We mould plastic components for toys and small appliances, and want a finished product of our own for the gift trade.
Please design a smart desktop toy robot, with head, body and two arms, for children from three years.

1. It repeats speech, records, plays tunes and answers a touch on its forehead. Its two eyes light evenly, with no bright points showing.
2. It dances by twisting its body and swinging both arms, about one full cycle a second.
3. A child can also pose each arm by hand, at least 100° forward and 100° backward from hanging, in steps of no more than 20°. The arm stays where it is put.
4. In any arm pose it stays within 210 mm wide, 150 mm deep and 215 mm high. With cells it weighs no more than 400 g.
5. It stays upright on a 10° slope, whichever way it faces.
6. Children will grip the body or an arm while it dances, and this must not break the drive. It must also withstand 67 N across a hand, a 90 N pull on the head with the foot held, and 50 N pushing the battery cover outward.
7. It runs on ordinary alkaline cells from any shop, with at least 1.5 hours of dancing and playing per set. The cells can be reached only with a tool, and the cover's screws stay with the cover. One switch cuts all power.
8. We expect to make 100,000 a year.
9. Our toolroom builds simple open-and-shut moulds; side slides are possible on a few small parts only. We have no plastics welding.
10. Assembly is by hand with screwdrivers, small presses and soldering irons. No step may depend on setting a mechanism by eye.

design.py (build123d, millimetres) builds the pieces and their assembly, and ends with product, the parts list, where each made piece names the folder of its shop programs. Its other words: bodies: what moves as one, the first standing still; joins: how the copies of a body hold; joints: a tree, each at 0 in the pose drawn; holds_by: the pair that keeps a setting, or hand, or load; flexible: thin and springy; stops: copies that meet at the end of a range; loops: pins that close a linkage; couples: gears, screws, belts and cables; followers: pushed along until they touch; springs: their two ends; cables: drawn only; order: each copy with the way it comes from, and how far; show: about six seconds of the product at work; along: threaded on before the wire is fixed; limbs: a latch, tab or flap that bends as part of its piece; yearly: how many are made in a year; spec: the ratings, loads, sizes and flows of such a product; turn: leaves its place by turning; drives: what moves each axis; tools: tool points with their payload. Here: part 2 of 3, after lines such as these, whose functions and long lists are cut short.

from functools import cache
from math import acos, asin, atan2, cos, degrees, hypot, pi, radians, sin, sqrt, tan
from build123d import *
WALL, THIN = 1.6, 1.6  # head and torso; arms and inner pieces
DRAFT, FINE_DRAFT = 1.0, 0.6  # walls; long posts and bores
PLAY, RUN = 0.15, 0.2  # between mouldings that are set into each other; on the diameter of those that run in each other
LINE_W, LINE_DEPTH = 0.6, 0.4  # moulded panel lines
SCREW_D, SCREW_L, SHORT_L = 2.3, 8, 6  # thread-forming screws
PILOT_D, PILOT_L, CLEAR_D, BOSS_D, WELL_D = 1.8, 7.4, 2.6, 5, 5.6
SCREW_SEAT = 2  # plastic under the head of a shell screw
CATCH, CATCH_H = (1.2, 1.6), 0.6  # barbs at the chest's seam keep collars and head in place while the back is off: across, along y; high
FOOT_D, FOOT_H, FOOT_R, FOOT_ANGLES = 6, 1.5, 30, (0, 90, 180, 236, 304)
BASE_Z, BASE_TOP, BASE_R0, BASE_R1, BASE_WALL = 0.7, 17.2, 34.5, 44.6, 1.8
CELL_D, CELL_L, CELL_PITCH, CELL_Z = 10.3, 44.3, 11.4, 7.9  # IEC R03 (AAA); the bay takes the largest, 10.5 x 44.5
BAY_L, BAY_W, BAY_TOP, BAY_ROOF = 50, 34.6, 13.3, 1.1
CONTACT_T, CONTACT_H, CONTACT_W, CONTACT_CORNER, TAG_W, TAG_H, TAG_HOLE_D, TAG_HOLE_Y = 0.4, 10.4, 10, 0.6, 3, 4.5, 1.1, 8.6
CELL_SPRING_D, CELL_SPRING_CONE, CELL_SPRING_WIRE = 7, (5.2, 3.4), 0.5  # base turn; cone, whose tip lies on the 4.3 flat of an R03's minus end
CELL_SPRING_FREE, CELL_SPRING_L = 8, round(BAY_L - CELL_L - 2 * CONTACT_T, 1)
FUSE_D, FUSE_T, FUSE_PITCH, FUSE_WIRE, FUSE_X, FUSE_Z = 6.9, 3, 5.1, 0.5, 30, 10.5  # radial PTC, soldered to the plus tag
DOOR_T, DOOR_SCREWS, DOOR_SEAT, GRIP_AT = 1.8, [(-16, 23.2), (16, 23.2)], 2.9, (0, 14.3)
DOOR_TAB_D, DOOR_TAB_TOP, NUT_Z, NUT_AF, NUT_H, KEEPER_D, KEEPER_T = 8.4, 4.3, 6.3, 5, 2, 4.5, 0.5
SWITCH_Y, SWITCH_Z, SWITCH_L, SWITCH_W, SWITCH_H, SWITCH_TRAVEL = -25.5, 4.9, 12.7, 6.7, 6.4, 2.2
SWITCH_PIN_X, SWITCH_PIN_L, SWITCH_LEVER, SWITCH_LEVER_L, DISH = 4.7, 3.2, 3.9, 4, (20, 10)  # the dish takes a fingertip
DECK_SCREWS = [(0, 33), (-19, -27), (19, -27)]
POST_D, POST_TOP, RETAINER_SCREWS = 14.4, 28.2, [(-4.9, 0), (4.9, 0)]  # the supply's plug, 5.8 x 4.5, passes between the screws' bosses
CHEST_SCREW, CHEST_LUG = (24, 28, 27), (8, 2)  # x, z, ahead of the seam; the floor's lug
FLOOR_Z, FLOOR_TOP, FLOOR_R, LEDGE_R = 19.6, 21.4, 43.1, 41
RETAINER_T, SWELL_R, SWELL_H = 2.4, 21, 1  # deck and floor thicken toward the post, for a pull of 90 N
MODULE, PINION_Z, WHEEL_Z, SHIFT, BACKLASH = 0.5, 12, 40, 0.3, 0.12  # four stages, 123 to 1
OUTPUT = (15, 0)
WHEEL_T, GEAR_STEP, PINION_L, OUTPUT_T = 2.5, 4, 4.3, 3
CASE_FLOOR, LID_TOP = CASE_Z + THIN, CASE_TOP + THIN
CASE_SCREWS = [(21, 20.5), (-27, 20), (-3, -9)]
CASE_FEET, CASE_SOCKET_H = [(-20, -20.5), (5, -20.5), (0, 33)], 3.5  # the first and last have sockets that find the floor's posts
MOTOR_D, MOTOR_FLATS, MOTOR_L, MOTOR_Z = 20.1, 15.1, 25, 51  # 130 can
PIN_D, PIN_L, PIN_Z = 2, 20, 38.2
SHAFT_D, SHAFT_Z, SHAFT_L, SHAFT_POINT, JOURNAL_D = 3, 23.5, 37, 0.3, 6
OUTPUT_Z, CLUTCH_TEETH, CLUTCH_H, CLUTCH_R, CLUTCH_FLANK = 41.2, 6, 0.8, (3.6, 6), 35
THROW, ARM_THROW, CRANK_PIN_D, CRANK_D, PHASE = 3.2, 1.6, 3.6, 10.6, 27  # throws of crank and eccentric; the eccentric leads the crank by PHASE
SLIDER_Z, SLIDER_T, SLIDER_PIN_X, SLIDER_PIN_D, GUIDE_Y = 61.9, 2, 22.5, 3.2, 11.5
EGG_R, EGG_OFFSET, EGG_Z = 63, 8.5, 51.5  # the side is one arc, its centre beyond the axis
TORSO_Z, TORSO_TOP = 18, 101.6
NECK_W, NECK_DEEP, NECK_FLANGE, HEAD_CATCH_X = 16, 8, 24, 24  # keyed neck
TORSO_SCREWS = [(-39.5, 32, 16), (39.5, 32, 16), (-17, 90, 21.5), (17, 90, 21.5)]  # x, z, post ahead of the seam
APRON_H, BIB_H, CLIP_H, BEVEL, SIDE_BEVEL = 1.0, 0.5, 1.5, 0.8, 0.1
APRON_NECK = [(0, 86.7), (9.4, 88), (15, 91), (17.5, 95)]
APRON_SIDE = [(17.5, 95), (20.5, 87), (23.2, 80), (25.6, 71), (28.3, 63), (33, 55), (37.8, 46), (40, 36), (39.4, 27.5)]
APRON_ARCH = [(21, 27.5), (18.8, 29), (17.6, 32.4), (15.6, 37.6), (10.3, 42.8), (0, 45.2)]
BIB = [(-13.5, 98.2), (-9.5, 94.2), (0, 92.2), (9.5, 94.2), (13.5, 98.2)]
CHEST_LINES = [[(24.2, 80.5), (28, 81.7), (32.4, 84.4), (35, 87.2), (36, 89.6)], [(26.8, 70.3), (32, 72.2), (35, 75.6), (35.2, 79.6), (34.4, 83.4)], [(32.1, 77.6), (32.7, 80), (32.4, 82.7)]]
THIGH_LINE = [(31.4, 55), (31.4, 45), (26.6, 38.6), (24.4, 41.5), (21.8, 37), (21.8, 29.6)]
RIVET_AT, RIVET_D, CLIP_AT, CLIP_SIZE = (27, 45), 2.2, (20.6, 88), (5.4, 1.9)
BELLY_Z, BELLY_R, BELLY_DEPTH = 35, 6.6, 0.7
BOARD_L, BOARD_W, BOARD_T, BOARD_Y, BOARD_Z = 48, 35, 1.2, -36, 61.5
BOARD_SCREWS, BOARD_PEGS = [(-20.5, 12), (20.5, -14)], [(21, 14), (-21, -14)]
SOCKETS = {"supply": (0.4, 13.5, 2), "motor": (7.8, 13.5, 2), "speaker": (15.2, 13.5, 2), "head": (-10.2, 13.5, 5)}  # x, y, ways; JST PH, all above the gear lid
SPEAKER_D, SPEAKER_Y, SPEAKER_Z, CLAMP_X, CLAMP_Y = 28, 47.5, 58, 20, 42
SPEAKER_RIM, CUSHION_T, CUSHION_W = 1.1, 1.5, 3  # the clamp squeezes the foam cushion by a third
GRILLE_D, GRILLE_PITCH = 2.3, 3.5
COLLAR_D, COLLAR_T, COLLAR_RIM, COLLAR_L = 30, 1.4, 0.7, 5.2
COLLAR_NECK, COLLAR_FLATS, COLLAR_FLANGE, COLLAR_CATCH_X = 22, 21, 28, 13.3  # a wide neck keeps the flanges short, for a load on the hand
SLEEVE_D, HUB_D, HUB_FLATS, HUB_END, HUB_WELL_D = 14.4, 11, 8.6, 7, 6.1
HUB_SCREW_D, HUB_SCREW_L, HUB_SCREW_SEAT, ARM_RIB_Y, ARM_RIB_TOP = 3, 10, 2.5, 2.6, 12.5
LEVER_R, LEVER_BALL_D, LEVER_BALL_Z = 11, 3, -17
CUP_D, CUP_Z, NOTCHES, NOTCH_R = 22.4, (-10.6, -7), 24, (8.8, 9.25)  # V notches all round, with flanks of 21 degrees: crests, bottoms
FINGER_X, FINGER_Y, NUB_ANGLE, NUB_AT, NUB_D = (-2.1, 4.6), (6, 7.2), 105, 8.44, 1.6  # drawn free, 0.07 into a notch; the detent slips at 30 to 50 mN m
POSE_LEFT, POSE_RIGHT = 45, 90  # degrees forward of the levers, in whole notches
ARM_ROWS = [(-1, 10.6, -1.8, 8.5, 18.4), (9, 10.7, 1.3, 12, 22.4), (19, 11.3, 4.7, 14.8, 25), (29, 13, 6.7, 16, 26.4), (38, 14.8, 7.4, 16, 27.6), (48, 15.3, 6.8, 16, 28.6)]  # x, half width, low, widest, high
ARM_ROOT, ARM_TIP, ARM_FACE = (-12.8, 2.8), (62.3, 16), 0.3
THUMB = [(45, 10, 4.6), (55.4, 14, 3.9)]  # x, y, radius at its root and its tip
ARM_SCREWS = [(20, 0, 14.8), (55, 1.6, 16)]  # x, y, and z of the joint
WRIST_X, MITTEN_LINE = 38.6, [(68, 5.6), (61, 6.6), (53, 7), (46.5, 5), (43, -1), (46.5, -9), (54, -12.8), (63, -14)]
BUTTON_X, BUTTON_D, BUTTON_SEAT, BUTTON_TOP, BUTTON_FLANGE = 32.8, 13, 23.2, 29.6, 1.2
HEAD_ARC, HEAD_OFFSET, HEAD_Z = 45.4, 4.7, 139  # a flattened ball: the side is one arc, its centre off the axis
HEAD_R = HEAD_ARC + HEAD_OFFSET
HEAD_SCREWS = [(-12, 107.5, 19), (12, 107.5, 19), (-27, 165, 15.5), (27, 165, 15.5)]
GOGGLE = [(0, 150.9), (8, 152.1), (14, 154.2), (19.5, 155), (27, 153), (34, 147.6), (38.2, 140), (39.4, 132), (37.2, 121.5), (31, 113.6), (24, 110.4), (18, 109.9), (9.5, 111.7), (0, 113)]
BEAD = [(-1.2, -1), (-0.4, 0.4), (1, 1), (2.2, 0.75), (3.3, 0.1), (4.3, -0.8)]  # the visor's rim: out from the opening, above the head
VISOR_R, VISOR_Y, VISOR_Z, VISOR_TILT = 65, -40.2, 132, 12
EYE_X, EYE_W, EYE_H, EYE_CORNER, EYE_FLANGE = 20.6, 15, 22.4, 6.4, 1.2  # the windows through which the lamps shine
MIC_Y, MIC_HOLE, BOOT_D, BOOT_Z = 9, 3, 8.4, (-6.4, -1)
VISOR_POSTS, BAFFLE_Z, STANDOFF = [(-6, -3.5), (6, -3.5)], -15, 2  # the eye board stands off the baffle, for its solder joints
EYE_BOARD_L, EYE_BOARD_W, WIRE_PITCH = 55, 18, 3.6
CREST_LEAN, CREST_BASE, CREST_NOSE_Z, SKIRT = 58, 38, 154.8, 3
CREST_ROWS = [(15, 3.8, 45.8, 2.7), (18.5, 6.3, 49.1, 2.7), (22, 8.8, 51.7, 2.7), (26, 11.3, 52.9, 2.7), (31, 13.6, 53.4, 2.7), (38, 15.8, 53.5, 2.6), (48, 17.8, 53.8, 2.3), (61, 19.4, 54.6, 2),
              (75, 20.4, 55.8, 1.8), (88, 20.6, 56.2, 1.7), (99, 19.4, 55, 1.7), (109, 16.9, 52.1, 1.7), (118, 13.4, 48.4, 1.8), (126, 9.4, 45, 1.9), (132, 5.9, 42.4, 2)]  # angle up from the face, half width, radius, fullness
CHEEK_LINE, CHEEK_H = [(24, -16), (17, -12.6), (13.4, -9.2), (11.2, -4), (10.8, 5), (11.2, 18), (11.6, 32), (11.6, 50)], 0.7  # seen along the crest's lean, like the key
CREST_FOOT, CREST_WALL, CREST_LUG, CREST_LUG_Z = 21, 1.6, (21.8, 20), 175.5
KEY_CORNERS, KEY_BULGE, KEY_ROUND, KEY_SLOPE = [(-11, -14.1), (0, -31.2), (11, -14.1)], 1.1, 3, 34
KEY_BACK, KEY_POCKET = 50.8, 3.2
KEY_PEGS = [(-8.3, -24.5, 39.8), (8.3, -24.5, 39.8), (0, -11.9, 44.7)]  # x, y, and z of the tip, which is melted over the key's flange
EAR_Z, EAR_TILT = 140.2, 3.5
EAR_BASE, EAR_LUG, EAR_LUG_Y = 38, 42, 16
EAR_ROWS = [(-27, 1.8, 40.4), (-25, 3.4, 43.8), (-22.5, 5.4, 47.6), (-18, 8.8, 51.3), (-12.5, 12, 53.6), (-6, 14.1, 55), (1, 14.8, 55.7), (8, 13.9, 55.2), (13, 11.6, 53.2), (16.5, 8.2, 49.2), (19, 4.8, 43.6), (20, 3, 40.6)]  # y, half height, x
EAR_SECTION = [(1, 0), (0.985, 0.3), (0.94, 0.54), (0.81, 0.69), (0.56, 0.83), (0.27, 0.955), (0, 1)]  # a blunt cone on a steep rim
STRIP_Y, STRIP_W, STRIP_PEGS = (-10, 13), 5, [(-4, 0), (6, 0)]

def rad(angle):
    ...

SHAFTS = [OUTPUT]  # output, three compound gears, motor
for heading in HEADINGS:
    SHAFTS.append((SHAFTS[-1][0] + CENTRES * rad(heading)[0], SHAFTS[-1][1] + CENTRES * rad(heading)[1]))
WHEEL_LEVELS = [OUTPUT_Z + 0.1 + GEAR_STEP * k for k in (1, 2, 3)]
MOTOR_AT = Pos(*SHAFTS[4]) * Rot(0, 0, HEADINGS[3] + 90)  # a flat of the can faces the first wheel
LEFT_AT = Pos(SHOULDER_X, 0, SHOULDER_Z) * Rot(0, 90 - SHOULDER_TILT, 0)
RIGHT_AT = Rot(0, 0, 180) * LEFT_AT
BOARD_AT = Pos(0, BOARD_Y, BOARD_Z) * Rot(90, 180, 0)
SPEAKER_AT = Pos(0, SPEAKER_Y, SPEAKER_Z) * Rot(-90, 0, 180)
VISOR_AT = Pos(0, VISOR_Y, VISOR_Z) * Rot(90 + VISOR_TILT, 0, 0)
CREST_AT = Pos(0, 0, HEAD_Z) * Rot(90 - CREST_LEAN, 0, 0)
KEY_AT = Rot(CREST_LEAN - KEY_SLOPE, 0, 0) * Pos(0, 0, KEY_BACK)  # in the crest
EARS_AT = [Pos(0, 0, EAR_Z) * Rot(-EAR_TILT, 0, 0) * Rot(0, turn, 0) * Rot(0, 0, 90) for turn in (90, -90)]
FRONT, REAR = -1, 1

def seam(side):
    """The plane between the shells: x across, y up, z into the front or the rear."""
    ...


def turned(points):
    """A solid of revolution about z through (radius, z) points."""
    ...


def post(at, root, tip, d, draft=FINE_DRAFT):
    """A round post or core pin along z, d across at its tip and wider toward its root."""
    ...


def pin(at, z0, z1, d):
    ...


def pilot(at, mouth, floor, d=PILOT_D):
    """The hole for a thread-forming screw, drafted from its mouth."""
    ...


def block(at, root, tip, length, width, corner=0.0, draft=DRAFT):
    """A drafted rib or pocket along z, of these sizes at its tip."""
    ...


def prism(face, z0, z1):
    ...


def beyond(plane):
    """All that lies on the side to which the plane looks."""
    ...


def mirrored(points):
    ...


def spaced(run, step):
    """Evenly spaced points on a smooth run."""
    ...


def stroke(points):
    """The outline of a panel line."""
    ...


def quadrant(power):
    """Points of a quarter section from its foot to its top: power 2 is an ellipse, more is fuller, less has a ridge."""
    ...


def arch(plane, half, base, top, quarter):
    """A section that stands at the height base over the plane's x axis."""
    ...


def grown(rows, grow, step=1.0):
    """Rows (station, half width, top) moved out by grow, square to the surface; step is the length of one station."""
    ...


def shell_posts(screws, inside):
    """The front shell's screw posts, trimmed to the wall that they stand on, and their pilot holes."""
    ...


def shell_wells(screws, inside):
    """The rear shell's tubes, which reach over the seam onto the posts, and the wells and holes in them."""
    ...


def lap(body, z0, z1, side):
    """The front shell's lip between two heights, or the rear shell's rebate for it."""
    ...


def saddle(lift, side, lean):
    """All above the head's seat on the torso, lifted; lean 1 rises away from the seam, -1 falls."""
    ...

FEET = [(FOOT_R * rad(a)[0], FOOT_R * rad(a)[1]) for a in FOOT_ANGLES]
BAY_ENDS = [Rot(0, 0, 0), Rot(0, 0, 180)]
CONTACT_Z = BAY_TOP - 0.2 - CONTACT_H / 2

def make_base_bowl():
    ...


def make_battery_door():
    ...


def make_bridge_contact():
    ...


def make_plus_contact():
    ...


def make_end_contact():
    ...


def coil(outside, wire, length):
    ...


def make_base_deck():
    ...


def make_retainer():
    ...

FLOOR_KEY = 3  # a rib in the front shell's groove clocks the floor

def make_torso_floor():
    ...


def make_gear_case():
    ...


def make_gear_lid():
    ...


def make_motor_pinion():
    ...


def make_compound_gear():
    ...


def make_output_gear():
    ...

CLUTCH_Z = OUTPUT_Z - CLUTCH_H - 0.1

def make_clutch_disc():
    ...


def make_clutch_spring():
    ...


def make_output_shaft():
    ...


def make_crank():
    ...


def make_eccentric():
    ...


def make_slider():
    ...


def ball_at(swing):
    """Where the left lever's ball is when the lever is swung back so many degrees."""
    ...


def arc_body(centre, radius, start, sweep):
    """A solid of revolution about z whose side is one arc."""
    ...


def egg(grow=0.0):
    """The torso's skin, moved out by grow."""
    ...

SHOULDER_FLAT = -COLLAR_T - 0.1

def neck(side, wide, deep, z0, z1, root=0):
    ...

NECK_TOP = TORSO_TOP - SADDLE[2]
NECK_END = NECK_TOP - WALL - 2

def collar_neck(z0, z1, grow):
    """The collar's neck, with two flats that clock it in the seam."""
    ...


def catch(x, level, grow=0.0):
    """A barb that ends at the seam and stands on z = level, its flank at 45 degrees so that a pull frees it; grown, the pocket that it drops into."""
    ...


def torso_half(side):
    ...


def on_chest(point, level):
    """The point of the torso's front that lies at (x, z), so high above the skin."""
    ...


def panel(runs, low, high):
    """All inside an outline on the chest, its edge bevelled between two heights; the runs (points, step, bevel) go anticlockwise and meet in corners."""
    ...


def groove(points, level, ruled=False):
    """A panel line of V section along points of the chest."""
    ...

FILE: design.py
def make_torso_front():
    across = lambda half: half[:0:-1] + mirrored(half)
    hem = [APRON_ARCH[0], APRON_SIDE[-1]]
    apron = [(across(APRON_NECK), 6, BEVEL), (mirrored(APRON_SIDE), 6, SIDE_BEVEL), (mirrored(hem)[::-1], 3, BEVEL), (across(APRON_ARCH[::-1])[::-1], 2.5, BEVEL), (hem, 3, BEVEL), (APRON_SIDE[::-1], 6, SIDE_BEVEL)]
    belly = [([(BELLY_R * c, BELLY_Z + BELLY_R * s) for c, s in map(rad, range(180, 361, 30))], 3, -BEVEL), ([(BELLY_R, BELLY_Z), (-BELLY_R, BELLY_Z)], 3, -BEVEL)]
    with BuildSketch(seam(FRONT).offset(12)) as clips:
        for way in (-1, 1):
            with Locations((way * CLIP_AT[0], CLIP_AT[1])):
                RectangleRounded(*CLIP_SIZE, 0.6, rotation=way * 30)
    with BuildPart() as shell:
        add(torso_half(FRONT))
        pads = [(panel(apron, 0, APRON_H), APRON_H), (panel([(BIB, 4, BIB_H), ([BIB[-1], BIB[0]], 4, BIB_H)], 0, BIB_H), BIB_H)]
        for pad, high in pads + [(Solid.extrude(clip, (0, -48, 0)), CLIP_H) for clip in clips.sketch.faces()]:
            add((pad & egg(high)) - egg(-WALL / 2))
        add(panel(belly, -BELLY_DEPTH, 0) - egg(-BELLY_DEPTH), mode=Mode.SUBTRACT)
        thigh = [Vector(*a) + (Vector(*b) - Vector(*a)) * part for a, b in zip(THIGH_LINE, THIGH_LINE[1:]) for part in (0, 0.5)] + [Vector(*THIGH_LINE[-1])]
        rivet = Plane(on_chest(Vector(*RIVET_AT), APRON_H), z_dir=on_chest(Vector(*RIVET_AT), APRON_H) - Vector(0, 0, EGG_Z))
        lines = [groove(spaced(line, 2.5), 0) for line in CHEST_LINES] + [groove(thigh, APRON_H, True)]
        lines.append(rivet * turned([(RIVET_D / 2 - LINE_W, LINE_DEPTH), (RIVET_D / 2, -LINE_DEPTH), (RIVET_D / 2 + LINE_W, LINE_DEPTH)]))
        add(lines + [line.mirror(Plane.YZ) for line in lines], mode=Mode.SUBTRACT)
        add(lap(egg, 25, 61, FRONT))
        inside = egg(-WALL / 2)
        add((seam(FRONT) * block((0, FLOOR_Z + 0.9), 50, LEDGE_R + 0.5, FLOOR_KEY, 3)) & inside)
        barbs = [LEFT_AT * catch(x * COLLAR_CATCH_X, SHOULDER_FLAT) for x in (-1, 1)] + [catch(HEAD_CATCH_X, TORSO_TOP)]
        add(barbs + [barb.mirror(Plane.YZ) for barb in barbs])
        posts, pilots = shell_posts(TORSO_SCREWS + [CHEST_SCREW], inside)
        add(posts)
        add([(BOARD_AT * post(at, -20, 0, BOSS_D)) & inside for at in BOARD_SCREWS])
        add([(BOARD_AT * post(at, -20, 0, 3.6)) & inside for at in BOARD_PEGS])
        add([BOARD_AT * post(at, 0, BOARD_T + 0.8, 1.9, 2) for at in BOARD_PEGS])
        add(pilots + [BOARD_AT * pilot((x, y), 0, on_chest(Vector(x, BOARD_Z + y), -WALL).Y - BOARD_Y) for x, y in BOARD_SCREWS], mode=Mode.SUBTRACT)
    return shell.part


CLAMP_SCREWS, CLAMP_Z = [(-CLAMP_X, 0), (CLAMP_X, 0)], CLAMP_Y - SPEAKER_Y


def make_torso_rear():
    with BuildPart() as shell:
        add(torso_half(REAR))
        add(lap(egg, 25, 61, REAR), mode=Mode.SUBTRACT)
        tubes, holes = shell_wells(TORSO_SCREWS, egg(-WALL / 2))
        add(tubes)
        seat = [post((0, 0), 8, 0, SPEAKER_D) - post((0, 0), 0, 8, SPEAKER_D - 2.6)]
        seat += [Rot(0, 0, turn) * block((SPEAKER_D / 2 + 1.1, 0), 8, 0.1 - SPEAKER_RIM, 2, 1.1, draft=FINE_DRAFT).fuse(block((SPEAKER_D / 2, 0), 8, 0.2, 1.2, 1.1, draft=FINE_DRAFT)) for turn in range(45, 360, 90)]  # ribs that centre the speaker
        add([(SPEAKER_AT * rib) & egg(-WALL / 2) for rib in seat + [post(at, 8, CLAMP_Z, BOSS_D) for at in CLAMP_SCREWS]])
        holes += [SPEAKER_AT * pilot(at, CLAMP_Z, CLAMP_Z + PILOT_L - 0.4) for at in CLAMP_SCREWS]
        for ring in range(4):  # sound holes
            count = max(6 * ring, 1)
            holes += [SPEAKER_AT * Rot(0, 0, 360 * k / count) * pin((ring * GRILLE_PITCH, 0), 0.5, 9, GRILLE_D) for k in range(count)]
        add(holes, mode=Mode.SUBTRACT)
    return shell.part


def make_speaker_clamp():
    with BuildPart() as clamp:
        with BuildSketch(Plane.XY.offset(CLAMP_Z)):
            Circle(SPEAKER_D / 2 + 0.6)
            SlotCenterToCenter(2 * CLAMP_X, 8)
            Circle(SPEAKER_D / 2 - 2, mode=Mode.SUBTRACT)
            with Locations(*CLAMP_SCREWS):
                Circle(CLEAR_D / 2, mode=Mode.SUBTRACT)
        extrude(amount=-THIN)
        face = -SPEAKER_RIM - CUSHION_T * 2 / 3
        add(turned([(SPEAKER_D / 2 - 2, CLAMP_Z), (SPEAKER_D / 2 - 0.3, CLAMP_Z), (SPEAKER_D / 2 - 0.4, face), (SPEAKER_D / 2 - 1.8, face)]))
    return clamp.part


def make_speaker_cushion():
    with BuildPart() as cushion:
        with BuildSketch():
            Circle(SPEAKER_D / 2 - 2 + CUSHION_W)
            Circle(SPEAKER_D / 2 - 2, mode=Mode.SUBTRACT)
        extrude(amount=CUSHION_T)
    return cushion.part


def make_main_board():
    with BuildPart() as board:
        with BuildSketch():
            RectangleRounded(BOARD_L, BOARD_W, 2)
            with Locations(*BOARD_SCREWS):
                Circle(1.35, mode=Mode.SUBTRACT)
            with Locations(*BOARD_PEGS):
                Circle(1.2, mode=Mode.SUBTRACT)
        extrude(amount=BOARD_T)
    return board.part


# ---- shoulders
def collar_pockets():
    """The chest's barbs drop into these; they are cored through the flange."""
    return [block((x, 0), -COLLAR_L, SHOULDER_FLAT + CATCH_H + 0.1, CATCH[0] + 0.3, 2 * CATCH[1] + 0.2) for x in (-COLLAR_CATCH_X, COLLAR_CATCH_X)]


def make_shoulder_collar():
    groove, bore, r = SHOULDER_FLAT - WALL - 0.2, SLEEVE_D / 2 + 0.12, COLLAR_D / 2
    face = [(bore, 0), (r - 2.5, 0), (r - 1.7, COLLAR_RIM), (r - 0.6, COLLAR_RIM), (r, COLLAR_RIM - 0.6), (r, 0.6 - COLLAR_T), (r - 0.8, 0.1 - COLLAR_T)]
    with BuildPart() as collar:
        add(turned([*face, (COLLAR_FLATS / 2, -COLLAR_T), (bore + 0.02, -COLLAR_T)]))
        add(collar_neck(groove, -COLLAR_T + 0.2, 0))
        add(pin((0, 0), -COLLAR_L, groove, COLLAR_FLANGE))
        add(turned([(0, 0), (bore, 0), (bore + 0.05, 0.4 - COLLAR_L), (bore + 0.4, -COLLAR_L), (0, -COLLAR_L)]), mode=Mode.SUBTRACT)
        add(collar_pockets(), mode=Mode.SUBTRACT)
    return collar.part


CUP_BACK = -COLLAR_L - 0.15


def make_shoulder_lever():
    (rim, floor), bore = CUP_Z, (HUB_D + RUN) / 2
    with BuildPart() as lever:
        add(turned([(bore, 0), (SLEEVE_D / 2 - 0.35, 0), (SLEEVE_D / 2 - 0.05, -0.3), (SLEEVE_D / 2, CUP_BACK), (CUP_D / 2, CUP_BACK), (CUP_D / 2 - 0.06, rim),
                    (bore + 1, rim), (bore + 1, floor), (bore + 0.07, floor)]))
        add([post((LEVER_R, 0), CUP_BACK, rim, LEVER_BALL_D + 1), post((LEVER_R, 0), rim, LEVER_BALL_Z, LEVER_BALL_D)])
        with Locations((LEVER_R, 0, LEVER_BALL_Z)):
            Sphere(LEVER_BALL_D / 2 - 0.01)
        with BuildSketch(Plane.XY.offset(floor)):
            Polygon(*[Vector(*rad(180 * k / NOTCHES)) * NOTCH_R[1 - k % 2] for k in range(2 * NOTCHES)], align=None)
        extrude(amount=rim - floor, mode=Mode.SUBTRACT)
    return lever.part


def keyed(root, tip, grow):
    """The hub's stem. Its two flats lie on the sides, where a load on the hand bends it least."""
    key = block((0, 0), 0, tip, 2 * HUB_D, HUB_FLATS + 2 * grow, draft=FINE_DRAFT)
    return post((0, 0), root, tip, HUB_D - 0.32 + 2 * grow) - (beyond(Plane.XY) - key)


HUB_Z, HUB_SEAT = (CUP_Z[0] + 0.45, CUP_Z[1] - 0.15), HUB_END - HUB_SCREW_SEAT


def make_shoulder_hub():
    (inner, outer), (tip, root), nub = FINGER_Y, FINGER_X, Vector(*rad(NUB_ANGLE)) * NUB_AT
    with BuildPart() as hub:
        with BuildSketch(Plane.XY.offset(HUB_Z[0])) as flange:
            Rectangle(CUP_D, HUB_WELL_D + 3)  # both ends bear on the cup's floor
            with Locations((root, 0)):
                Rectangle(CUP_D / 2, 2 * outer, align=(Align.MIN, Align.CENTER))
            Circle(NOTCH_R[0] - 0.2, mode=Mode.INTERSECT)
            for way in (-1, 1):  # two spring fingers, each with a nub
                with Locations(((tip + root) / 2, way * (inner + outer) / 2)):
                    Rectangle(root - tip, outer - inner)
                with Locations((nub.X, way * (inner + nub.Y + NUB_D / 2) / 2)):
                    SlotOverall(nub.Y + NUB_D / 2 - inner, NUB_D, rotation=90)
                fillet(flange.vertices().sort_by_distance((root, way * inner))[0], 0.45)
        extrude(amount=HUB_Z[1] - HUB_Z[0])
        add(keyed(HUB_Z[1], HUB_END, 0))
        chamfer(hub.edges().group_by(Axis.Z)[-1], 0.4)
        add([post((0, 0), HUB_Z[0], HUB_SEAT, HUB_WELL_D), pin((0, 0), HUB_SEAT, HUB_END, HUB_SCREW_D + 0.3)], mode=Mode.SUBTRACT)
    return hub.part


# ---- arms: the right one is drawn, the left one is its mirror image
def arm_rows(inset):
    """The arm's rows, inset, with the rows that round off its two ends."""
    rows = [(x, half - inset, low + 1.04 * inset, mid, high - 1.04 * inset) for x, half, low, mid, high in ARM_ROWS]
    ends = []
    for (x, half, low, mid, high), (far, level), way in ((rows[0], ARM_ROOT, 1), (rows[-1], ARM_TIP, -1)):
        ends.append([])
        for angle in (18, 36, 52, 66, 78, 87):
            size, out = rad(angle)
            middle = mid + (level - mid) * out * (far + way * inset - x) / (far - x)
            ends[-1].append((x + (far + way * inset - x) * out, half * size, middle + (low - mid) * size, middle, middle + (high - mid) * size))
    return ends[0][::-1] + rows + ends[1]


@cache
def arm_body(inset=0.0):
    sections = []
    for x, half, low, mid, high in arm_rows(inset):
        ring = [rad(270 + 22.5 * k) for k in range(16)]
        points = [Vector(x, half * c, mid + s * (high - mid if s > 0 else mid - low)) for c, s in ring]
        sections.append(Wire([Edge.make_spline(points, periodic=True, parameters=list(range(17)))]))
    return Solid.make_loft(sections)


@cache
def thumb(inset=0.0):
    (x0, y0, r0), (x1, y1, r1) = THUMB
    length = hypot(x1 - x0, y1 - y0)
    with BuildPart() as body:
        with BuildSketch(Plane.XZ):
            with BuildLine():
                tip = CenterArc((length, 0), r1 - inset, 0, 87)
                Polyline(tip @ 1, (0, r0 - inset), (0, 0), tip @ 0)
            make_face()
        revolve(axis=Axis.X)
    return Pos(x0, y0, ARM_TIP[1]) * Rot(0, 0, degrees(atan2(y1 - y0, x1 - x0))) * body.part.solid()


@cache
def arm_parting(lift=0.0):
    """All under the seam between the arm's halves, which follows its widest line."""
    root, knee = ARM_ROWS[0], ARM_ROWS[3]
    slope = (root[3] - ARM_ROOT[1]) / (root[0] - ARM_ROOT[0])
    with BuildPart() as under:
        with BuildSketch(Plane.XZ):
            with BuildLine():
                Spline([(x, mid + lift) for x, _, _, mid, _ in ARM_ROWS[:4]], tangents=[(1, slope), (1, 0)])
                Polyline((knee[0], knee[3] + lift), (120, knee[3] + lift), (120, -60), (-60, -60), (-60, root[3] + lift - (60 + root[0]) * slope), (root[0], root[3] + lift))
            make_face()
        extrude(amount=60, both=True)
    return under.part.solid()


@cache
def arm_shell():
    """The whole hollow arm, with its thumb and the lines of cuff and mitten."""
    with BuildPart() as arm:
        add(arm_body())
        for lines in (Solid.make_box(LINE_W, 40, 40, Plane((WRIST_X, -20, 0))), prism(stroke(MITTEN_LINE), 0, 40)):
            add(lines - arm_body(LINE_DEPTH), mode=Mode.SUBTRACT)
        add(thumb())
        split(bisect_by=Plane.XY.offset(ARM_FACE))
        add(arm_body(THIN) & beyond(Plane.XY.offset(ARM_FACE + THIN)), mode=Mode.SUBTRACT)
        add(thumb(THIN), mode=Mode.SUBTRACT)
    return arm.part


def make_right_arm_inner():
    with BuildPart() as half:
        add(arm_shell() & arm_parting())
        inside = arm_body(THIN / 2) & beyond(Plane.XY.offset(ARM_FACE + 0.5))
        add([post((x, y), 0, z + 0.8, WELL_D + 2.6) & inside for x, y, z in ARM_SCREWS])
        boss = HUB_SEAT + HUB_SCREW_L
        add([post((0, 0), 0, HUB_END + THIN, HUB_D + 3.2) & inside, post((0, 0), HUB_END, boss, 2 * HUB_SCREW_D + 0.4)])  # the hub's socket and its two ribs
        add([block((ARM_SCREWS[0][0] / 2, y), 0, ARM_RIB_TOP, ARM_SCREWS[0][0], 1.1, draft=FINE_DRAFT) & inside for y in (-ARM_RIB_Y, ARM_RIB_Y)])
        add(post((BUTTON_X, 0), 0, BUTTON_TOP - 2.1, 3) & (inside + beyond(Plane.XY.offset(ARM_TIP[1]))))  # backs the button
        add([keyed(ARM_FACE - 0.5, HUB_END, PLAY / 2), pilot((0, 0), HUB_END, boss + 0.5, 0.8 * HUB_SCREW_D)], mode=Mode.SUBTRACT)
        for *at, z in ARM_SCREWS:
            add([post(at, 0, z - SCREW_SEAT, WELL_D), pin(at, 0, z, CLEAR_D), post(at, z + 1, z, BOSS_D + 0.1, 8)], mode=Mode.SUBTRACT)
    return half.part


def make_right_arm_outer():
    with BuildPart() as half:
        add(arm_shell() - arm_parting())
        add([post(at, 30, z, BOSS_D) & arm_body(THIN / 2) for *at, z in ARM_SCREWS])
        add(post((BUTTON_X, 0), 30, BUTTON_SEAT, BUTTON_D + 2.6) & arm_body(THIN / 2))
        add([post((BUTTON_X, 0), 32, BUTTON_SEAT - 1, BUTTON_D + 0.15), post((BUTTON_X, 0), BUTTON_SEAT - 3, BUTTON_SEAT, BUTTON_D + 2.2)] + [pilot(at, z, z + PILOT_L) for *at, z in ARM_SCREWS], mode=Mode.SUBTRACT)
    return half.part


def make_left_arm_inner():
    with BuildPart() as half:
        add(make_right_arm_inner())
        mirror(about=Plane.XZ, mode=Mode.REPLACE)
    return half.part


def make_left_arm_outer():
    with BuildPart() as half:
        add(make_right_arm_outer())
        mirror(about=Plane.XZ, mode=Mode.REPLACE)
    return half.part


def make_wrist_button():
    r, top = BUTTON_D / 2, BUTTON_TOP - BUTTON_SEAT
    crown = [(0, top - 0.3), (1.6, top - 0.35), (2.4, top - 0.8), (3.5, top - 0.8), (3.9, top), (r - 1.4, top)]
    flank = [(r - 0.9, top - 1.5), (r - 0.06, top - 2.4), (r, 0), (r + 1, 0), (r + 1, -BUTTON_FLANGE), (r - 1.3, -BUTTON_FLANGE), (r - 1.4, top - 3.1), (r - 2.4, top - 2), (0, top - 2)]
    with BuildPart() as button:
        add(turned(crown + flank))
    return button.part


# ---- head
def skull(grow=0.0):
    """The head's skin, moved out by grow."""
    return arc_body((HEAD_OFFSET, HEAD_Z), HEAD_ARC + grow, -75, 162).rotate(Axis.Z, -90)


@cache
def goggle(grow=0.0):
    """Points (x, z) round the visor's opening, moved out by grow."""
    curve = Edge.make_spline([Vector(*p) for p in GOGGLE + mirrored(GOGGLE)[-2:0:-1]], periodic=True)
    spots = [(curve @ (k / 44), curve % (k / 44)) for k in range(44)]
    return [(p.X - grow * t.Y, p.Y + grow * t.X) for p, t in spots]


def closed(points):
    """A smooth loop through evenly spaced points, in four quarters."""
    ring, count = [Vector(*p) for p in points], len(points)
    step = count // 4
    heading = lambda k: (ring[(k + 1) % count] - ring[k - 1]) * (2 / 3) - (ring[(k + 2) % count] - ring[k - 2]) / 12
    return Wire([Edge.make_spline([ring[(k + i) % count] for i in range(step + 1)], [heading(k), heading((k + step) % count)], parameters=list(range(step + 1)), scale=False) for k in range(0, count, step)])


def goggle_prism(front, back):
    """The visor's opening run into the head, grown by one amount ahead of the face and by another behind it."""
    return Solid.make_loft([closed([(x, y, z) for x, z in goggle(grow)]) for y, grow in ((-54, front), (-18, back))], ruled=True)


def visor_round(depth):
    """All behind the visor's face, so far down, in the visor's coordinates."""
    return Solid.make_cylinder(VISOR_R - depth, 120, Plane((0, -60, -VISOR_R), (0, 0, -1), (0, 1, 0)))


def bead():
    """The raised rim round the visor."""
    on_head = lambda x, z: Vector(x, -sqrt((HEAD_OFFSET + sqrt(HEAD_ARC**2 - (z - HEAD_Z) ** 2)) ** 2 - x * x), z)
    rings = [[] for _ in BEAD]
    for at, further in zip(goggle(), goggle(0.1)):
        p = on_head(*at)
        out, up = (on_head(*further) - p).normalized(), (p - Vector(p.X, p.Y).normalized() * HEAD_OFFSET - Vector(0, 0, HEAD_Z)) / HEAD_ARC
        for ring, (s, h) in zip(rings, BEAD):
            ring.append(p + out * s + up * (h - s * s / (2 * HEAD_R)))
    wires = [closed(ring) for ring in rings]
    return Solid(Shell(Shell.make_loft(wires).faces() + Shell.make_loft([wires[-1], wires[0]], ruled=True).faces())).fix()


@cache
def hump(grow=0.0):
    rows = [row for row in grown(CREST_ROWS, grow, radians(HEAD_R)) if row[1] > 1 and row[2] > CREST_BASE + 2]
    return Solid.make_loft([arch(Plane.XZ.rotated((CREST_LEAN - angle, 0, 0)), half, CREST_BASE - grow / 2, top, quadrant(power)) for angle, half, top, power in rows])


def cheeks(grow):
    """The outlines of the crest's two raised cheeks, grown, along its lean."""
    line = [Vector(x - grow, y - grow) for x, y in CHEEK_LINE]
    outline = Face(Wire([Edge.make_spline(line), *Wire.make_polygon([line[-1], (line[0].X, line[-1].Y), line[0]], close=False).edges()]))
    return [prism(face, 10, 60) for face in (outline, outline.mirror(Plane.YZ))]


def under_nose(grow=0.0):
    return in_crest(beyond(Plane((0, -HEAD_R, CREST_NOSE_Z - grow), z_dir=(0, -0.05, -1))))


def crest_lugs(depth):
    """The two lugs that lie under the head's wall, up to so deep under its skin."""
    return [block((x * CREST_LUG[0], CREST_LUG[1]), CREST_FOOT, 50, 4.6, 10) & in_crest(skull(-depth)) for x in (-1, 1)]


@cache
def crest_body(grow=0.0):
    """The crest's hump and its two cheeks, in the crest's coordinates."""
    body = hump(grow).fuse(*[cheek & hump(grow + CHEEK_H) for cheek in cheeks(grow)])
    return ((body - under_nose(grow)) & beyond(Plane.XY.offset(CREST_FOOT - grow))).solid()


def in_crest(shape):
    return CREST_AT.inverse() * shape


def key_outline(grow):
    """The key's triangle, with full sides and round corners."""
    left, tip, right = KEY_CORNERS
    with BuildSketch() as outline:
        with BuildLine():
            SagittaArc(left, tip, -KEY_BULGE)
            SagittaArc(tip, right, -KEY_BULGE)
            Line(right, left)
        make_face()
        fillet(outline.vertices(), KEY_ROUND)
        offset(amount=grow)
    return outline.face()


def key_prism(grow):
    """The key's outline, grown, run through the crest along its lean, with draft."""
    return Solid.make_loft([Pos(0, 0, z) * key_outline(grow + (KEY_BACK - z) * tan(radians(DRAFT))).outer_wire() for z in (30, 56)], ruled=True)


def make_crest():
    with BuildPart() as crest:
        add(crest_body())
        add([(line - cheek) - hump(-LINE_DEPTH) - in_crest(skull(0.3)) for line, cheek in zip(cheeks(0.3), cheeks(-0.3))], mode=Mode.SUBTRACT)
        add([hump(-CREST_WALL), in_crest(skull(-SKIRT))], mode=Mode.SUBTRACT)
        add([lug & in_crest(beyond(Plane.XY.offset(CREST_LUG_Z))) for lug in crest_lugs(WALL + 0.1)])
        add([post(at, 56, at[2], 1.8) & hump(-LINE_DEPTH) for at in KEY_PEGS])  # drawn before they are melted over
        add(key_prism(0.12), mode=Mode.SUBTRACT)
    return crest.part


def make_key():
    with BuildPart() as key:
        add([key_prism(0) & hump(0.3), key_prism(0.9) & hump(-CREST_WALL)])  # the flange lies behind the crest's wall
        split(bisect_by=Plane(KEY_AT).offset(-KEY_POCKET))
        add((key_prism(-1.2) - key_prism(-2)) - hump(-0.3), mode=Mode.SUBTRACT)  # between bezel and pad
        add(key_prism(-2.3) - beyond(Plane(KEY_AT)), mode=Mode.SUBTRACT)  # pocket for the touch foil
    return key.part


FOIL_CORNERS, FOIL_ROUND, FOIL_T = [(-5.4, 3.2), (0, -5.6), (5.4, 3.2)], 1.2, 0.3


def make_touch_foil():
    with BuildPart() as foil:
        with BuildSketch() as outline:
            Polygon(*FOIL_CORNERS, align=None)
            fillet(outline.vertices(), FOIL_ROUND)
        extrude(amount=FOIL_T, dir=(0, 0, 1))
    return foil.part


@cache
def ear_body(grow=0.0):
    """An ear pod: x runs backward, z outward from the middle of the head."""
    rows = [row for row in grown(EAR_ROWS, grow) if row[1] > 1 and row[2] > EAR_BASE + 1.5]
    return Solid.make_loft([arch(Plane.YZ.offset(y), half, EAR_BASE - grow / 2, top, EAR_SECTION) for y, half, top in rows])


def ear_ball(depth):
    return Solid.make_sphere(HEAD_R - 0.5 - depth, Plane.YZ.rotated((180, 0, 0))).rotate(Axis.X, 90)


def ear_lugs(depth):
    """The two lugs that lie under the head's wall, up to so deep under its skin."""
    return [block((0, y * EAR_LUG_Y), EAR_BASE, 50, 10, 5.6) & ear_ball(depth) for y in (-1, 1)]


def strip_prism(grow):
    with BuildSketch() as outline:
        with Locations((sum(STRIP_Y) / 2, 0)):
            RectangleRounded(STRIP_Y[1] - STRIP_Y[0] + 2 * grow, STRIP_W + 2 * grow, 1 + grow)
    return prism(outline.face(), EAR_LUG, 60)


def make_ear_pod():
    with BuildPart() as pod:
        add(ear_body())
        split(bisect_by=Plane.XY.offset(EAR_LUG))
        add(ear_ball(SKIRT), mode=Mode.SUBTRACT)
        add([lug & beyond(Plane.XY.offset(EAR_LUG)) for lug in ear_lugs(WALL + 0.4)])
        add([ear_body(-1.8), strip_prism(0.1) - ear_body(-0.6)], mode=Mode.SUBTRACT)
        add([pin(at, EAR_LUG, 60, 2.5) for at in STRIP_PEGS], mode=Mode.SUBTRACT)
    return pod.part


def make_ear_strip():
    with BuildPart() as strip:
        add((strip_prism(0) & ear_body(0.8)) - ear_body(-0.6))
        add([pin(at, 51.5, 60, 2.4) & ear_body(0.1) for at in STRIP_PEGS])  # long enough to be melted over behind the pod's wall
    return strip.part


def head_half(side):
    with BuildPart() as half:
        add(skull() & saddle(0.1, side, 1) & beyond(seam(side)))
        add([neck(side, NECK_W - 0.1, NECK_DEEP, NECK_TOP - 3, NECK_TOP + 1), neck(side, NECK_FLANGE, NECK_DEEP, NECK_END, NECK_TOP - WALL - 0.2)])
        room = skull(-WALL) & saddle(0.1 + WALL, side, 1)
        if side == FRONT:
            add(bead())
            room -= goggle_prism(2.1, 1.3) - VISOR_AT * visor_round(2 * THIN + 0.05)
        add([room, neck(side, NECK_W - 2 * WALL, NECK_DEEP - WALL, NECK_TOP - 6, NECK_TOP + 4, -1)], mode=Mode.SUBTRACT)
        shelves = [block((x * 27.8, CREST_LUG_Z - 0.95), 35, 0, 13, 1.5, draft=FINE_DRAFT) for x in (-1, 1)]  # under the lugs of crest and ears
        shelves += [block((x * (EAR_LUG - 1.07), EAR_Z + z * 21), 30, 0, 1.5, 15.4, draft=FINE_DRAFT) for x in (-1, 1) for z in (-1, 1)]
        add([(seam(side) * shelf) & skull(-WALL / 2) for shelf in shelves])
        add([CREST_AT * crest_body(PLAY)] + [at * (ear_body(PLAY) & beyond(Plane.XY.offset(EAR_LUG - 0.05))) for at in EARS_AT], mode=Mode.SUBTRACT)
    return half.part


HEAD_LAPS = [(105, 122), (157, 172)]


def make_head_front():
    with BuildPart() as shell:
        add(head_half(FRONT))
        add([lap(skull, *span, FRONT) for span in HEAD_LAPS])
        posts, pilots = shell_posts(HEAD_SCREWS, skull(-WALL / 2))
        add(posts)
        add(goggle_prism(0.3, -0.5) - VISOR_AT * visor_round(THIN + 0.05), mode=Mode.SUBTRACT)  # the visor's recess
        add(goggle_prism(-2.6, -3.4), mode=Mode.SUBTRACT)
        add(pilots + [catch(x * HEAD_CATCH_X, TORSO_TOP, 0.1) for x in (-1, 1)], mode=Mode.SUBTRACT)
    return shell.part


def make_head_rear():
    with BuildPart() as shell:
        add(head_half(REAR))
        add([lap(skull, *span, REAR) for span in HEAD_LAPS], mode=Mode.SUBTRACT)
        tubes, holes = shell_wells(HEAD_SCREWS, skull(-WALL / 2))
        add(tubes)
        add(holes, mode=Mode.SUBTRACT)
    return shell.part


def eye(x, root, tip, grow, draft=FINE_DRAFT):
    return block((x, 0), root, tip, EYE_W + 2 * grow, EYE_H + 2 * grow, EYE_CORNER + grow, draft)


def make_visor():
    with BuildPart() as visor:
        add((VISOR_AT.inverse() * goggle_prism(0.3 - PLAY, -0.5 - PLAY) & visor_round(0)) - visor_round(THIN))
        add([post(at, -1, BAFFLE_Z - STANDOFF + 0.05, BOSS_D - 0.3) for at in VISOR_POSTS])
        add([pilot(at, BAFFLE_Z - STANDOFF, -4.5, 0.85 * SCREW_D) for at in VISOR_POSTS], mode=Mode.SUBTRACT)  # wider than in ABS, or the PC would crack
        add([eye(x, -10, 0, 0.05) for x in (-EYE_X, EYE_X)] + [pin((0, MIC_Y), -3, 1, MIC_HOLE)], mode=Mode.SUBTRACT)
    return visor.part


def make_eye_diffuser():
    with BuildPart() as diffuser:
        add([eye(EYE_X, -10, 0, -0.03) & visor_round(0), eye(EYE_X, -12, 0, EYE_FLANGE) & visor_round(THIN + 0.02)])
        add([visor_round(THIN + 1.2), eye(EYE_X, -12, 0, -1.3) & visor_round(1.4)], mode=Mode.SUBTRACT)
    return diffuser.part


LAMP_WINDOW, BAFFLE_FOOT_Y, MIC_FACE = (11, 14), 18.4, -3

def make_light_baffle():
    top = BAFFLE_Z + 1.4
    with BuildPart() as baffle:
        with BuildSketch(Plane.XY.offset(BAFFLE_Z)):
            RectangleRounded(2 * EYE_X + EYE_W + 3.2, EYE_H + 3.2, EYE_CORNER + 1.6)
            RectangleRounded(13, 2 * BAFFLE_FOOT_Y + 2.4, 1.5)
        extrude(amount=top - BAFFLE_Z)
        for x in (-EYE_X, EYE_X):  # one well for each eye
            add((eye(x, top, 0, 1.1) - eye(x, 0, top, -0.3)) & visor_round(THIN + 1.22))
        add([block((0, y), top, 0, 10, 1.2) & visor_round(2 * THIN + 0.05) for y in (-BAFFLE_FOOT_Y, BAFFLE_FOOT_Y)])  # these bear on the head
        add(post((0, MIC_Y), top, BOOT_Z[1] - 2.5, BOOT_D + 2.4))
        add([post((0, MIC_Y), 0, BOOT_Z[0], BOOT_D), post((0, MIC_Y), BAFFLE_Z, BOOT_Z[0], BOOT_D - 2.2)], mode=Mode.SUBTRACT)
        seat = BAFFLE_Z - STANDOFF  # the eye board lies on rims round posts and lamp windows
        add([post(at, BAFFLE_Z, seat, BOSS_D + 2.2) for at in VISOR_POSTS] + [block((x, 0), BAFFLE_Z, seat, *[size + 2.2 for size in LAMP_WINDOW], 4.1) for x in (-EYE_X, EYE_X)])
        add([post(at, top, seat, BOSS_D) for at in VISOR_POSTS], mode=Mode.SUBTRACT)
        add([block((x, 0), top, seat, *LAMP_WINDOW, 3) for x in (-EYE_X, EYE_X)], mode=Mode.SUBTRACT)
    return baffle.part


def make_microphone_boot():
    (back, front), bore = BOOT_Z, MIC_D / 2 - 0.35  # stretched 13% over the can, and squeezed 11% against the visor
    with BuildPart() as boot:
        add(turned([(bore, back), (BOOT_D / 2, back), (BOOT_D / 2 + 0.05, front), (bore - 0.2, front), (bore - 0.2, MIC_FACE), (bore, MIC_FACE)]))
    return boot.part


def make_eye_board():
    with BuildPart() as board:
        with BuildSketch():
            RectangleRounded(EYE_BOARD_L, EYE_BOARD_W, 2)
            with Locations(*VISOR_POSTS):
                Circle(1.35, mode=Mode.SUBTRACT)
        extrude(amount=BOARD_T)
    return board.part


# ---- bought parts, to their catalogue sizes
def tapping_screw(length, flange=0.0, d=SCREW_D):
    head = [(flange / 2, 0), (flange / 2, 0.26 * d), (0.95 * d, 0.3 * d)] if flange else [(0.95 * d, 0)]
    with BuildPart() as screw:
        add(turned([(0, -length), (0.1 * d, -length), (d / 2, 0.8 * d - length), (d / 2, 0), *head, (0.95 * d, 0.48 * d), (0.63 * d, 0.83 * d), (0, 0.83 * d)]))
        add([Solid.make_box(a, b, d, Plane((-a / 2, -b / 2, 0.4 * d))) for a, b in ((0.95 * d, 0.5), (0.5, 0.95 * d))], mode=Mode.SUBTRACT)
    return screw.part


def make_screw():
    return tapping_screw(SCREW_L)


def make_hub_screw():
    return tapping_screw(HUB_SCREW_L, d=HUB_SCREW_D)


def make_flange_screw():
    return tapping_screw(SHORT_L, 6.8)


def make_door_screw():
    with BuildPart() as screw:
        add(turned([(0, -6), (0.95, -6), (1.25, -5.7), (1.25, 0), (2.5, 0), (2.5, 0.9), (1.45, 2.1), (0, 2.1)]))
        add([Solid.make_box(a, b, 1.2, Plane((-a / 2, -b / 2, 1))) for a, b in ((2.4, 0.55), (0.55, 2.4))], mode=Mode.SUBTRACT)
    return screw.part


def make_door_nut():
    with BuildPart() as nut:
        with BuildSketch():
            RegularPolygon(NUT_AF / 2, 6, major_radius=False)
            Circle(1.25, mode=Mode.SUBTRACT)
        extrude(amount=NUT_H)
    return nut.part


def make_door_keeper():
    """A retaining washer, which grips the thread and keeps the screw on the door."""
    with BuildPart() as keeper:
        with BuildSketch():
            Circle(KEEPER_D / 2)
            Circle(1.25, mode=Mode.SUBTRACT)
        extrude(amount=KEEPER_T)
    return keeper.part


def make_foot():
    with BuildPart() as foot:
        add(turned([(0, 0), (FOOT_D / 2, 0), (FOOT_D / 2 - 0.5, -FOOT_H), (0, -FOOT_H)]))
    return foot.part


def make_cell():
    r, can = CELL_D / 2, CELL_L - 1.2
    with BuildPart() as cell:
        add(turned([(0, 0), (r - 0.4, 0), (r, 0.5), (r, can - 0.5), (r - 0.4, can), (1.85, can), (1.85, CELL_L), (0, CELL_L)]))
    return cell.part


def make_cell_spring():  # its turns are drawn as a ring and a cone
    (base, tip), wire = (d / 2 for d in CELL_SPRING_CONE), CELL_SPRING_WIRE
    with BuildPart() as spring:
        add(coil(CELL_SPRING_D, wire, wire))
        add(turned([(base - wire, 0), (base, 0), (tip, CELL_SPRING_L), (tip - wire, CELL_SPRING_L)]))
        with Locations((base - wire / 2, 0, 0)):
            Box(CELL_SPRING_D / 2 - base, wire, wire, align=(Align.MIN, Align.CENTER, Align.MIN))
    return spring.part


FUSE_LEGS = [CONTACT_Z + TAG_HOLE_Y - (TAG_HOLE_D - FUSE_WIRE) / 2 - FUSE_Z, FUSE_D / 2 + 0.8]  # to the tag's hole; to the switch's lead


def make_fuse():
    with BuildPart() as fuse:
        Cylinder(FUSE_D / 2, FUSE_T, rotation=(0, 90, 0))
        fillet(fuse.edges().filter_by(GeomType.CIRCLE), 1)
        add([pin((0, y * FUSE_PITCH / 2), 0, top + FUSE_WIRE / 2, FUSE_WIRE) for y, top in zip((1, -1), FUSE_LEGS)])
        with Locations((0.1, FUSE_PITCH / 2, FUSE_LEGS[0])):  # bent into the tag
            Cylinder(FUSE_WIRE / 2 - 0.01, FUSE_X - BAY_L / 2 + 1, rotation=(0, -90, 0), align=(Align.CENTER, Align.CENTER, Align.MIN))
    return fuse.part


def make_switch_body():
    with BuildPart() as body:
        Box(SWITCH_L, SWITCH_W, SWITCH_H, align=(Align.CENTER, Align.CENTER, Align.MIN))
        with Locations((0, 0, SWITCH_H)):
            Box(SWITCH_LEVER + SWITCH_TRAVEL + 0.2, SWITCH_LEVER + 0.2, 2, mode=Mode.SUBTRACT)
        with GridLocations(SWITCH_PIN_X, 0, 3, 1):
            Box(1.2, 0.6, SWITCH_PIN_L, align=(Align.CENTER, Align.CENTER, Align.MAX))
    return body.part


def make_switch_lever():
    with BuildPart() as lever:
        with Locations((-SWITCH_TRAVEL / 2, 0, SWITCH_H - 0.95)):
            Box(SWITCH_LEVER, SWITCH_LEVER, SWITCH_LEVER_L + 0.95, align=(Align.CENTER, Align.CENTER, Align.MIN))
    return lever.part


MOTOR_TAB_X = 6.6


def make_motor():
    with BuildPart() as motor:
        for less, length in ((0, MOTOR_L - 5), (1, MOTOR_L)):  # steel can, plastic end cap
            with BuildSketch():
                Circle((MOTOR_D - less) / 2)
                Rectangle(MOTOR_D + 1, MOTOR_FLATS - less, mode=Mode.INTERSECT)
            extrude(amount=-length)
        fillet(motor.faces().sort_by(Axis.Z)[-1].edges(), 0.9)
        add(pin((0, 0), -MOTOR_L - 1.5, 1.6, 6.1))
        add(pin((0, 0), -2.6, 2, 2.04), mode=Mode.SUBTRACT)
        with Locations((-MOTOR_TAB_X, 0, -MOTOR_L), (MOTOR_TAB_X, 0, -MOTOR_L)):
            Box(0.4, 2, 3, align=(Align.CENTER, Align.CENTER, Align.MAX))
    return motor.part


def make_motor_shaft():
    with BuildPart() as shaft:
        add(pin((0, 0), -2.5, 9, 2))
        chamfer(shaft.edges().group_by(Axis.Z)[-1], 0.2)
    return shaft.part


def make_gear_pin():
    with BuildPart() as dowel:
        add(pin((0, 0), 0, PIN_L, PIN_D))
        chamfer(dowel.edges().filter_by(GeomType.CIRCLE), 0.2)
    return dowel.part


SPEAKER_PADS = [(-1.4, -8.9, -3.7), (1.4, -8.9, -3.7)]


def make_speaker():  # gasket and solder pads are drawn as part of the basket
    r = SPEAKER_D / 2
    with BuildPart() as basket:
        add(turned([(0, -2.6), (11, -2.6), (11.2, -0.6), (r - 2, -0.6), (r - 2, 0), (r, 0), (r, -SPEAKER_RIM), (11.7, -SPEAKER_RIM), (11.4, -3.1), (6.75, -3.1), (6.75, -4.6), (6.35, -5), (0, -5)]))
        with PolarLocations(8.9, 6):
            Cylinder(1.1, 10, mode=Mode.SUBTRACT)
        with Locations((0, SPEAKER_PADS[0][1], -3.1)):  # solder pads
            Box(5.1, 3.6, 0.6, align=(Align.CENTER, Align.CENTER, Align.MAX))
    return basket.part


def make_speaker_cone():
    line = [(0, -0.8), (2.4, -1.1), (4.9, -2), (9.2, -0.6), (10.2, -0.4), (11.2, -0.6), (12, -0.6)]
    with BuildPart() as cone:
        add(turned(line + [(r, z + 0.25) for r, z in line[::-1]]))
    return cone.part


MIC_D = 6  # diameter of the can
MIC_H = 2.7  # height of the can, without terminals and cloth (0.2)
MIC_FELT = 4.4  # diameter of the dust cloth
MIC_PORT = 0.8  # sound hole under the cloth
MIC_PITCH = 2.2  # between the terminals
MIC_PAD = 1.3  # solder pad
MIC_PAD_T = 0.2  # how far the solder stands out behind
MIC_PIN_D = 0.4  # pin diameter (a capsule without pins: within the solder)
MIC_PIN_L = 0.2  # how far the pins stand out behind (without pins: the solder's height)


def make_mic_can():
    with BuildPart() as can:
        Cylinder(MIC_D / 2, MIC_H, align=(Align.CENTER, Align.CENTER, Align.MIN))
        fillet(can.edges().group_by(Axis.Z)[-1], 0.25)
        fillet(can.edges().group_by(Axis.Z)[0], 0.15)  # the edge is rolled over the board
        Cylinder(MIC_D / 2 - 0.6, 0.2, align=(Align.CENTER, Align.CENTER, Align.MIN), mode=Mode.SUBTRACT)
        with Locations((0, 0, 0.2)):
            Cylinder(MIC_D / 2 - 0.2, MIC_H - 0.4, align=(Align.CENTER, Align.CENTER, Align.MIN), mode=Mode.SUBTRACT)
        with Locations((0, 0, MIC_H)):
            Cylinder(MIC_PORT / 2, 1, mode=Mode.SUBTRACT)
    return can.part


def make_mic_cloth():
    with BuildPart() as cloth:
        with Locations((0, 0, MIC_H)):
            Cylinder(MIC_FELT / 2, 0.2, align=(Align.CENTER, Align.CENTER, Align.MIN))
    return cloth.part


def make_mic_board():
    with BuildPart() as board:
        with Locations((0, 0, 0.2)):
            Cylinder(MIC_D / 2 - 0.2, 0.4, align=(Align.CENTER, Align.CENTER, Align.MIN))
    return board.part


def make_mic_terminals():
    with BuildPart() as terminals:
        with Locations((-MIC_PITCH / 2, 0, 0.2), (MIC_PITCH / 2, 0, 0.2)):
            Cylinder(MIC_PAD / 2, MIC_PAD_T + 0.2, align=(Align.CENTER, Align.CENTER, Align.MAX))
            Cylinder(MIC_PIN_D / 2, MIC_PIN_L + 0.2, align=(Align.CENTER, Align.CENTER, Align.MAX))
        with Locations((MIC_PITCH / 2, 0, 0.2)):  # the track that joins ground to the can
            Box(MIC_D / 2 - 0.6 - MIC_PITCH / 2, MIC_PAD / 2, 0.05, align=(Align.MIN, Align.CENTER, Align.MAX))
    return terminals.part


SOCKET_H, PLUG_H = 6, 8  # JST PH, 2 mm pitch


def make_socket(ways):  # without its pins
    with BuildPart() as socket:
        Box(2 * ways + 1.9, 4.5, SOCKET_H, align=(Align.CENTER, Align.CENTER, Align.MIN))
        with Locations((0, 0, 1.5)):
            Box(2 * ways + 0.9, 3.5, SOCKET_H, align=(Align.CENTER, Align.CENTER, Align.MIN), mode=Mode.SUBTRACT)
        with Locations((0, 2, 1.5)):  # keyway
            Box(2 * ways - 2.8, 1, SOCKET_H, align=(Align.CENTER, Align.CENTER, Align.MIN), mode=Mode.SUBTRACT)
    return socket.part


def make_plug(ways):
    with BuildPart() as plug:
        with Locations((0, 0, 1.5)):
            Box(2 * ways + 0.93, 3.53, PLUG_H - 1.5, align=(Align.CENTER, Align.CENTER, Align.MIN))  # its detent and contacts are drawn as a tight fit
        with Locations((0, 1.9, 1.5)):  # key
            Box(2 * ways - 2.9, 0.7, PLUG_H - 1.5, align=(Align.CENTER, Align.CENTER, Align.MIN))
        with Locations((0, 0, PLUG_H)):
            Box(2 * ways + 1.8, 4.5, PLUG_H - SOCKET_H - 0.2, align=(Align.CENTER, Align.CENTER, Align.MAX))  # grip
            with GridLocations(2, 0, ways, 1):
                Box(1.3, 1.6, 1, mode=Mode.SUBTRACT)
    return plug.part


def meshed(wheel_at, wheel_turn, pinion_at):
    """The turn of a pinion at which its teeth lie in the gaps of a wheel."""
    line = degrees(atan2(wheel_at[1] - pinion_at[1], wheel_at[0] - pinion_at[0]))
    return line - (180 - (line + 180 - wheel_turn) * WHEEL_Z) / PINION_Z


TURNS = [0.0]
for wheel_at, pinion_at in zip(SHAFTS, SHAFTS[1:]):
    TURNS.append(meshed(wheel_at, TURNS[-1], pinion_at))
SLIDE = ARM_THROW * rad(PHASE)[1]
ROCK = degrees(atan2(SLIDE, SLIDER_PIN_X))
SWING = 0.0
for _ in range(12):
    SWING = degrees(asin(ball_at(SWING).X * SLIDE / SLIDER_PIN_X / LEVER_R))
LEVERS_AT = [LEFT_AT * Rot(0, 0, SWING), RIGHT_AT * Rot(0, 0, SWING)]
ARMS_AT = [LEVERS_AT[0] * Rot(0, 0, -POSE_LEFT), LEVERS_AT[1] * Rot(0, 0, POSE_RIGHT)]
FORWARD = [POSE_LEFT - SWING, POSE_RIGHT + SWING]
FLIP = Rot(180, 0, 0)
SWITCH_AT = Pos(0, SWITCH_Y, SWITCH_Z + SWITCH_H) * FLIP
FUSE_AT = Pos(FUSE_X, -CELL_PITCH - FUSE_PITCH / 2, FUSE_Z)
MIC_AT = VISOR_AT * Pos(0, MIC_Y, MIC_FACE - MIC_H)
EYE_BOARD_AT = VISOR_AT * Pos(0, 0, BAFFLE_Z - STANDOFF - BOARD_T)
CONTACT_AT = [end * Pos(-BAY_L / 2, 0, CONTACT_Z) * Rot(90, 90, 0) for end in BAY_ENDS]  # x across the bay, y up, z toward the cells
CELLS_AT = [Pos(0, y * CELL_PITCH, CELL_Z) * Rot(0, way * 90, 0) * Pos(0, 0, CONTACT_T - BAY_L / 2) for y, way in ((-1, 1), (0, -1), (1, 1))]
SOCKETS_AT = {name: BOARD_AT * Pos(x, y, BOARD_T) for name, (x, y, _) in SOCKETS.items()}

if __name__ == "__main__":
    screw, flange_screw, cell, cell_spring, foot = make_screw(), make_flange_screw(), make_cell(), make_cell_spring(), make_foot()
    bridge_contact, gear, gear_pin, hub_screw = make_bridge_contact(), make_compound_gear(), make_gear_pin(), make_hub_screw()
    door_screw, door_keeper, door_nut = make_door_screw(), make_door_keeper(), make_door_nut()
    collar, lever, hub, button = make_shoulder_collar(), make_shoulder_lever(), make_shoulder_hub(), make_wrist_button()
    ear_pod, ear_strip, diffuser, socket, plug = make_ear_pod(), make_ear_strip(), make_eye_diffuser(), make_socket(2), make_plug(2)
    two_way = [SOCKETS_AT[name] for name in ("supply", "motor", "speaker")]
    assembly = Compound(children=[
        make_base_bowl(),  # Base bowl-1
        make_base_deck(),  # Base deck-1
        make_battery_door(),  # Battery door-1
        *[Pos(*at, DOOR_SEAT) * FLIP * door_screw for at in DOOR_SCREWS],  # Door screw
        *[Pos(*at, DOOR_TAB_TOP) * door_keeper for at in DOOR_SCREWS],  # Door keeper
        *[Pos(*at, NUT_Z) * door_nut for at in DOOR_SCREWS],  # Door nut
        *[Pos(*at, FOOT_H) * foot for at in FEET],  # Foot
        *[at * Pos(-CELL_PITCH / 2, 0, 0) * Rot(0, 0, turn) * bridge_contact for at, turn in zip(CONTACT_AT, (0, 180))],  # Bridge contact
        CONTACT_AT[0] * Pos(CELL_PITCH, 0, 0) * make_end_contact(),  # End contact-1
        CONTACT_AT[1] * Pos(CELL_PITCH, 0, 0) * make_plus_contact(),  # Plus contact-1
        FUSE_AT * make_fuse(),  # Fuse-1
        *[at * Rot(0, 0, 90) * cell_spring for at in CELLS_AT],  # Cell spring
        *[at * Pos(0, 0, CELL_SPRING_L) * cell for at in CELLS_AT],  # Cell
        SWITCH_AT * make_switch_body(),  # Switch body-1
        SWITCH_AT * make_switch_lever(),  # Switch lever-1
        *[Pos(*at, BASE_TOP) * screw for at in DECK_SCREWS],  # Deck screw
        make_torso_floor(),  # Torso floor-1
        Pos(0, 0, POST_TOP) * make_retainer(),  # Retainer-1
        *[Pos(*at, POST_TOP + RETAINER_T) * screw for at in RETAINER_SCREWS],  # Retainer screw
        make_gear_case(),  # Gear case-1
        make_gear_lid(),  # Gear lid-1
        Pos(0, 0, MOTOR_Z) * MOTOR_AT * make_motor(),  # Motor-1
        Pos(*SHAFTS[4], MOTOR_Z) * make_motor_shaft(),  # Motor shaft-1
        Pos(*SHAFTS[4], MOTOR_Z + 2) * Rot(0, 0, TURNS[4]) * make_motor_pinion(),  # Motor pinion-1
        *[Pos(*at, PIN_Z) * gear_pin for at in SHAFTS[3:0:-1]],  # Gear pin
        *[Pos(*SHAFTS[k], WHEEL_LEVELS[k - 1]) * Rot(0, 0, TURNS[k]) * gear for k in (3, 2, 1)],  # Compound gear
        Pos(*OUTPUT, SHAFT_Z) * make_output_shaft(),  # Output shaft-1
        Pos(*OUTPUT, CLUTCH_Z) * make_clutch_disc(),  # Clutch disc-1
        Pos(*OUTPUT, OUTPUT_Z) * make_output_gear(),  # Output gear-1
        Pos(*OUTPUT, OUTPUT_Z + OUTPUT_T) * make_clutch_spring(),  # Clutch spring-1
        Pos(*OUTPUT) * make_crank(),  # Crank-1
        Pos(*OUTPUT) * Rot(0, 0, PHASE) * make_eccentric(),  # Eccentric-1
        *[Pos(*at, LID_TOP) * screw for at in CASE_SCREWS],  # Lid screw
        *[Pos(*at, CASE_FLOOR) * screw for at in CASE_FEET],  # Case screw
        Pos(OUTPUT[0], SLIDE, SLIDER_Z) * make_slider(),  # Slider-1
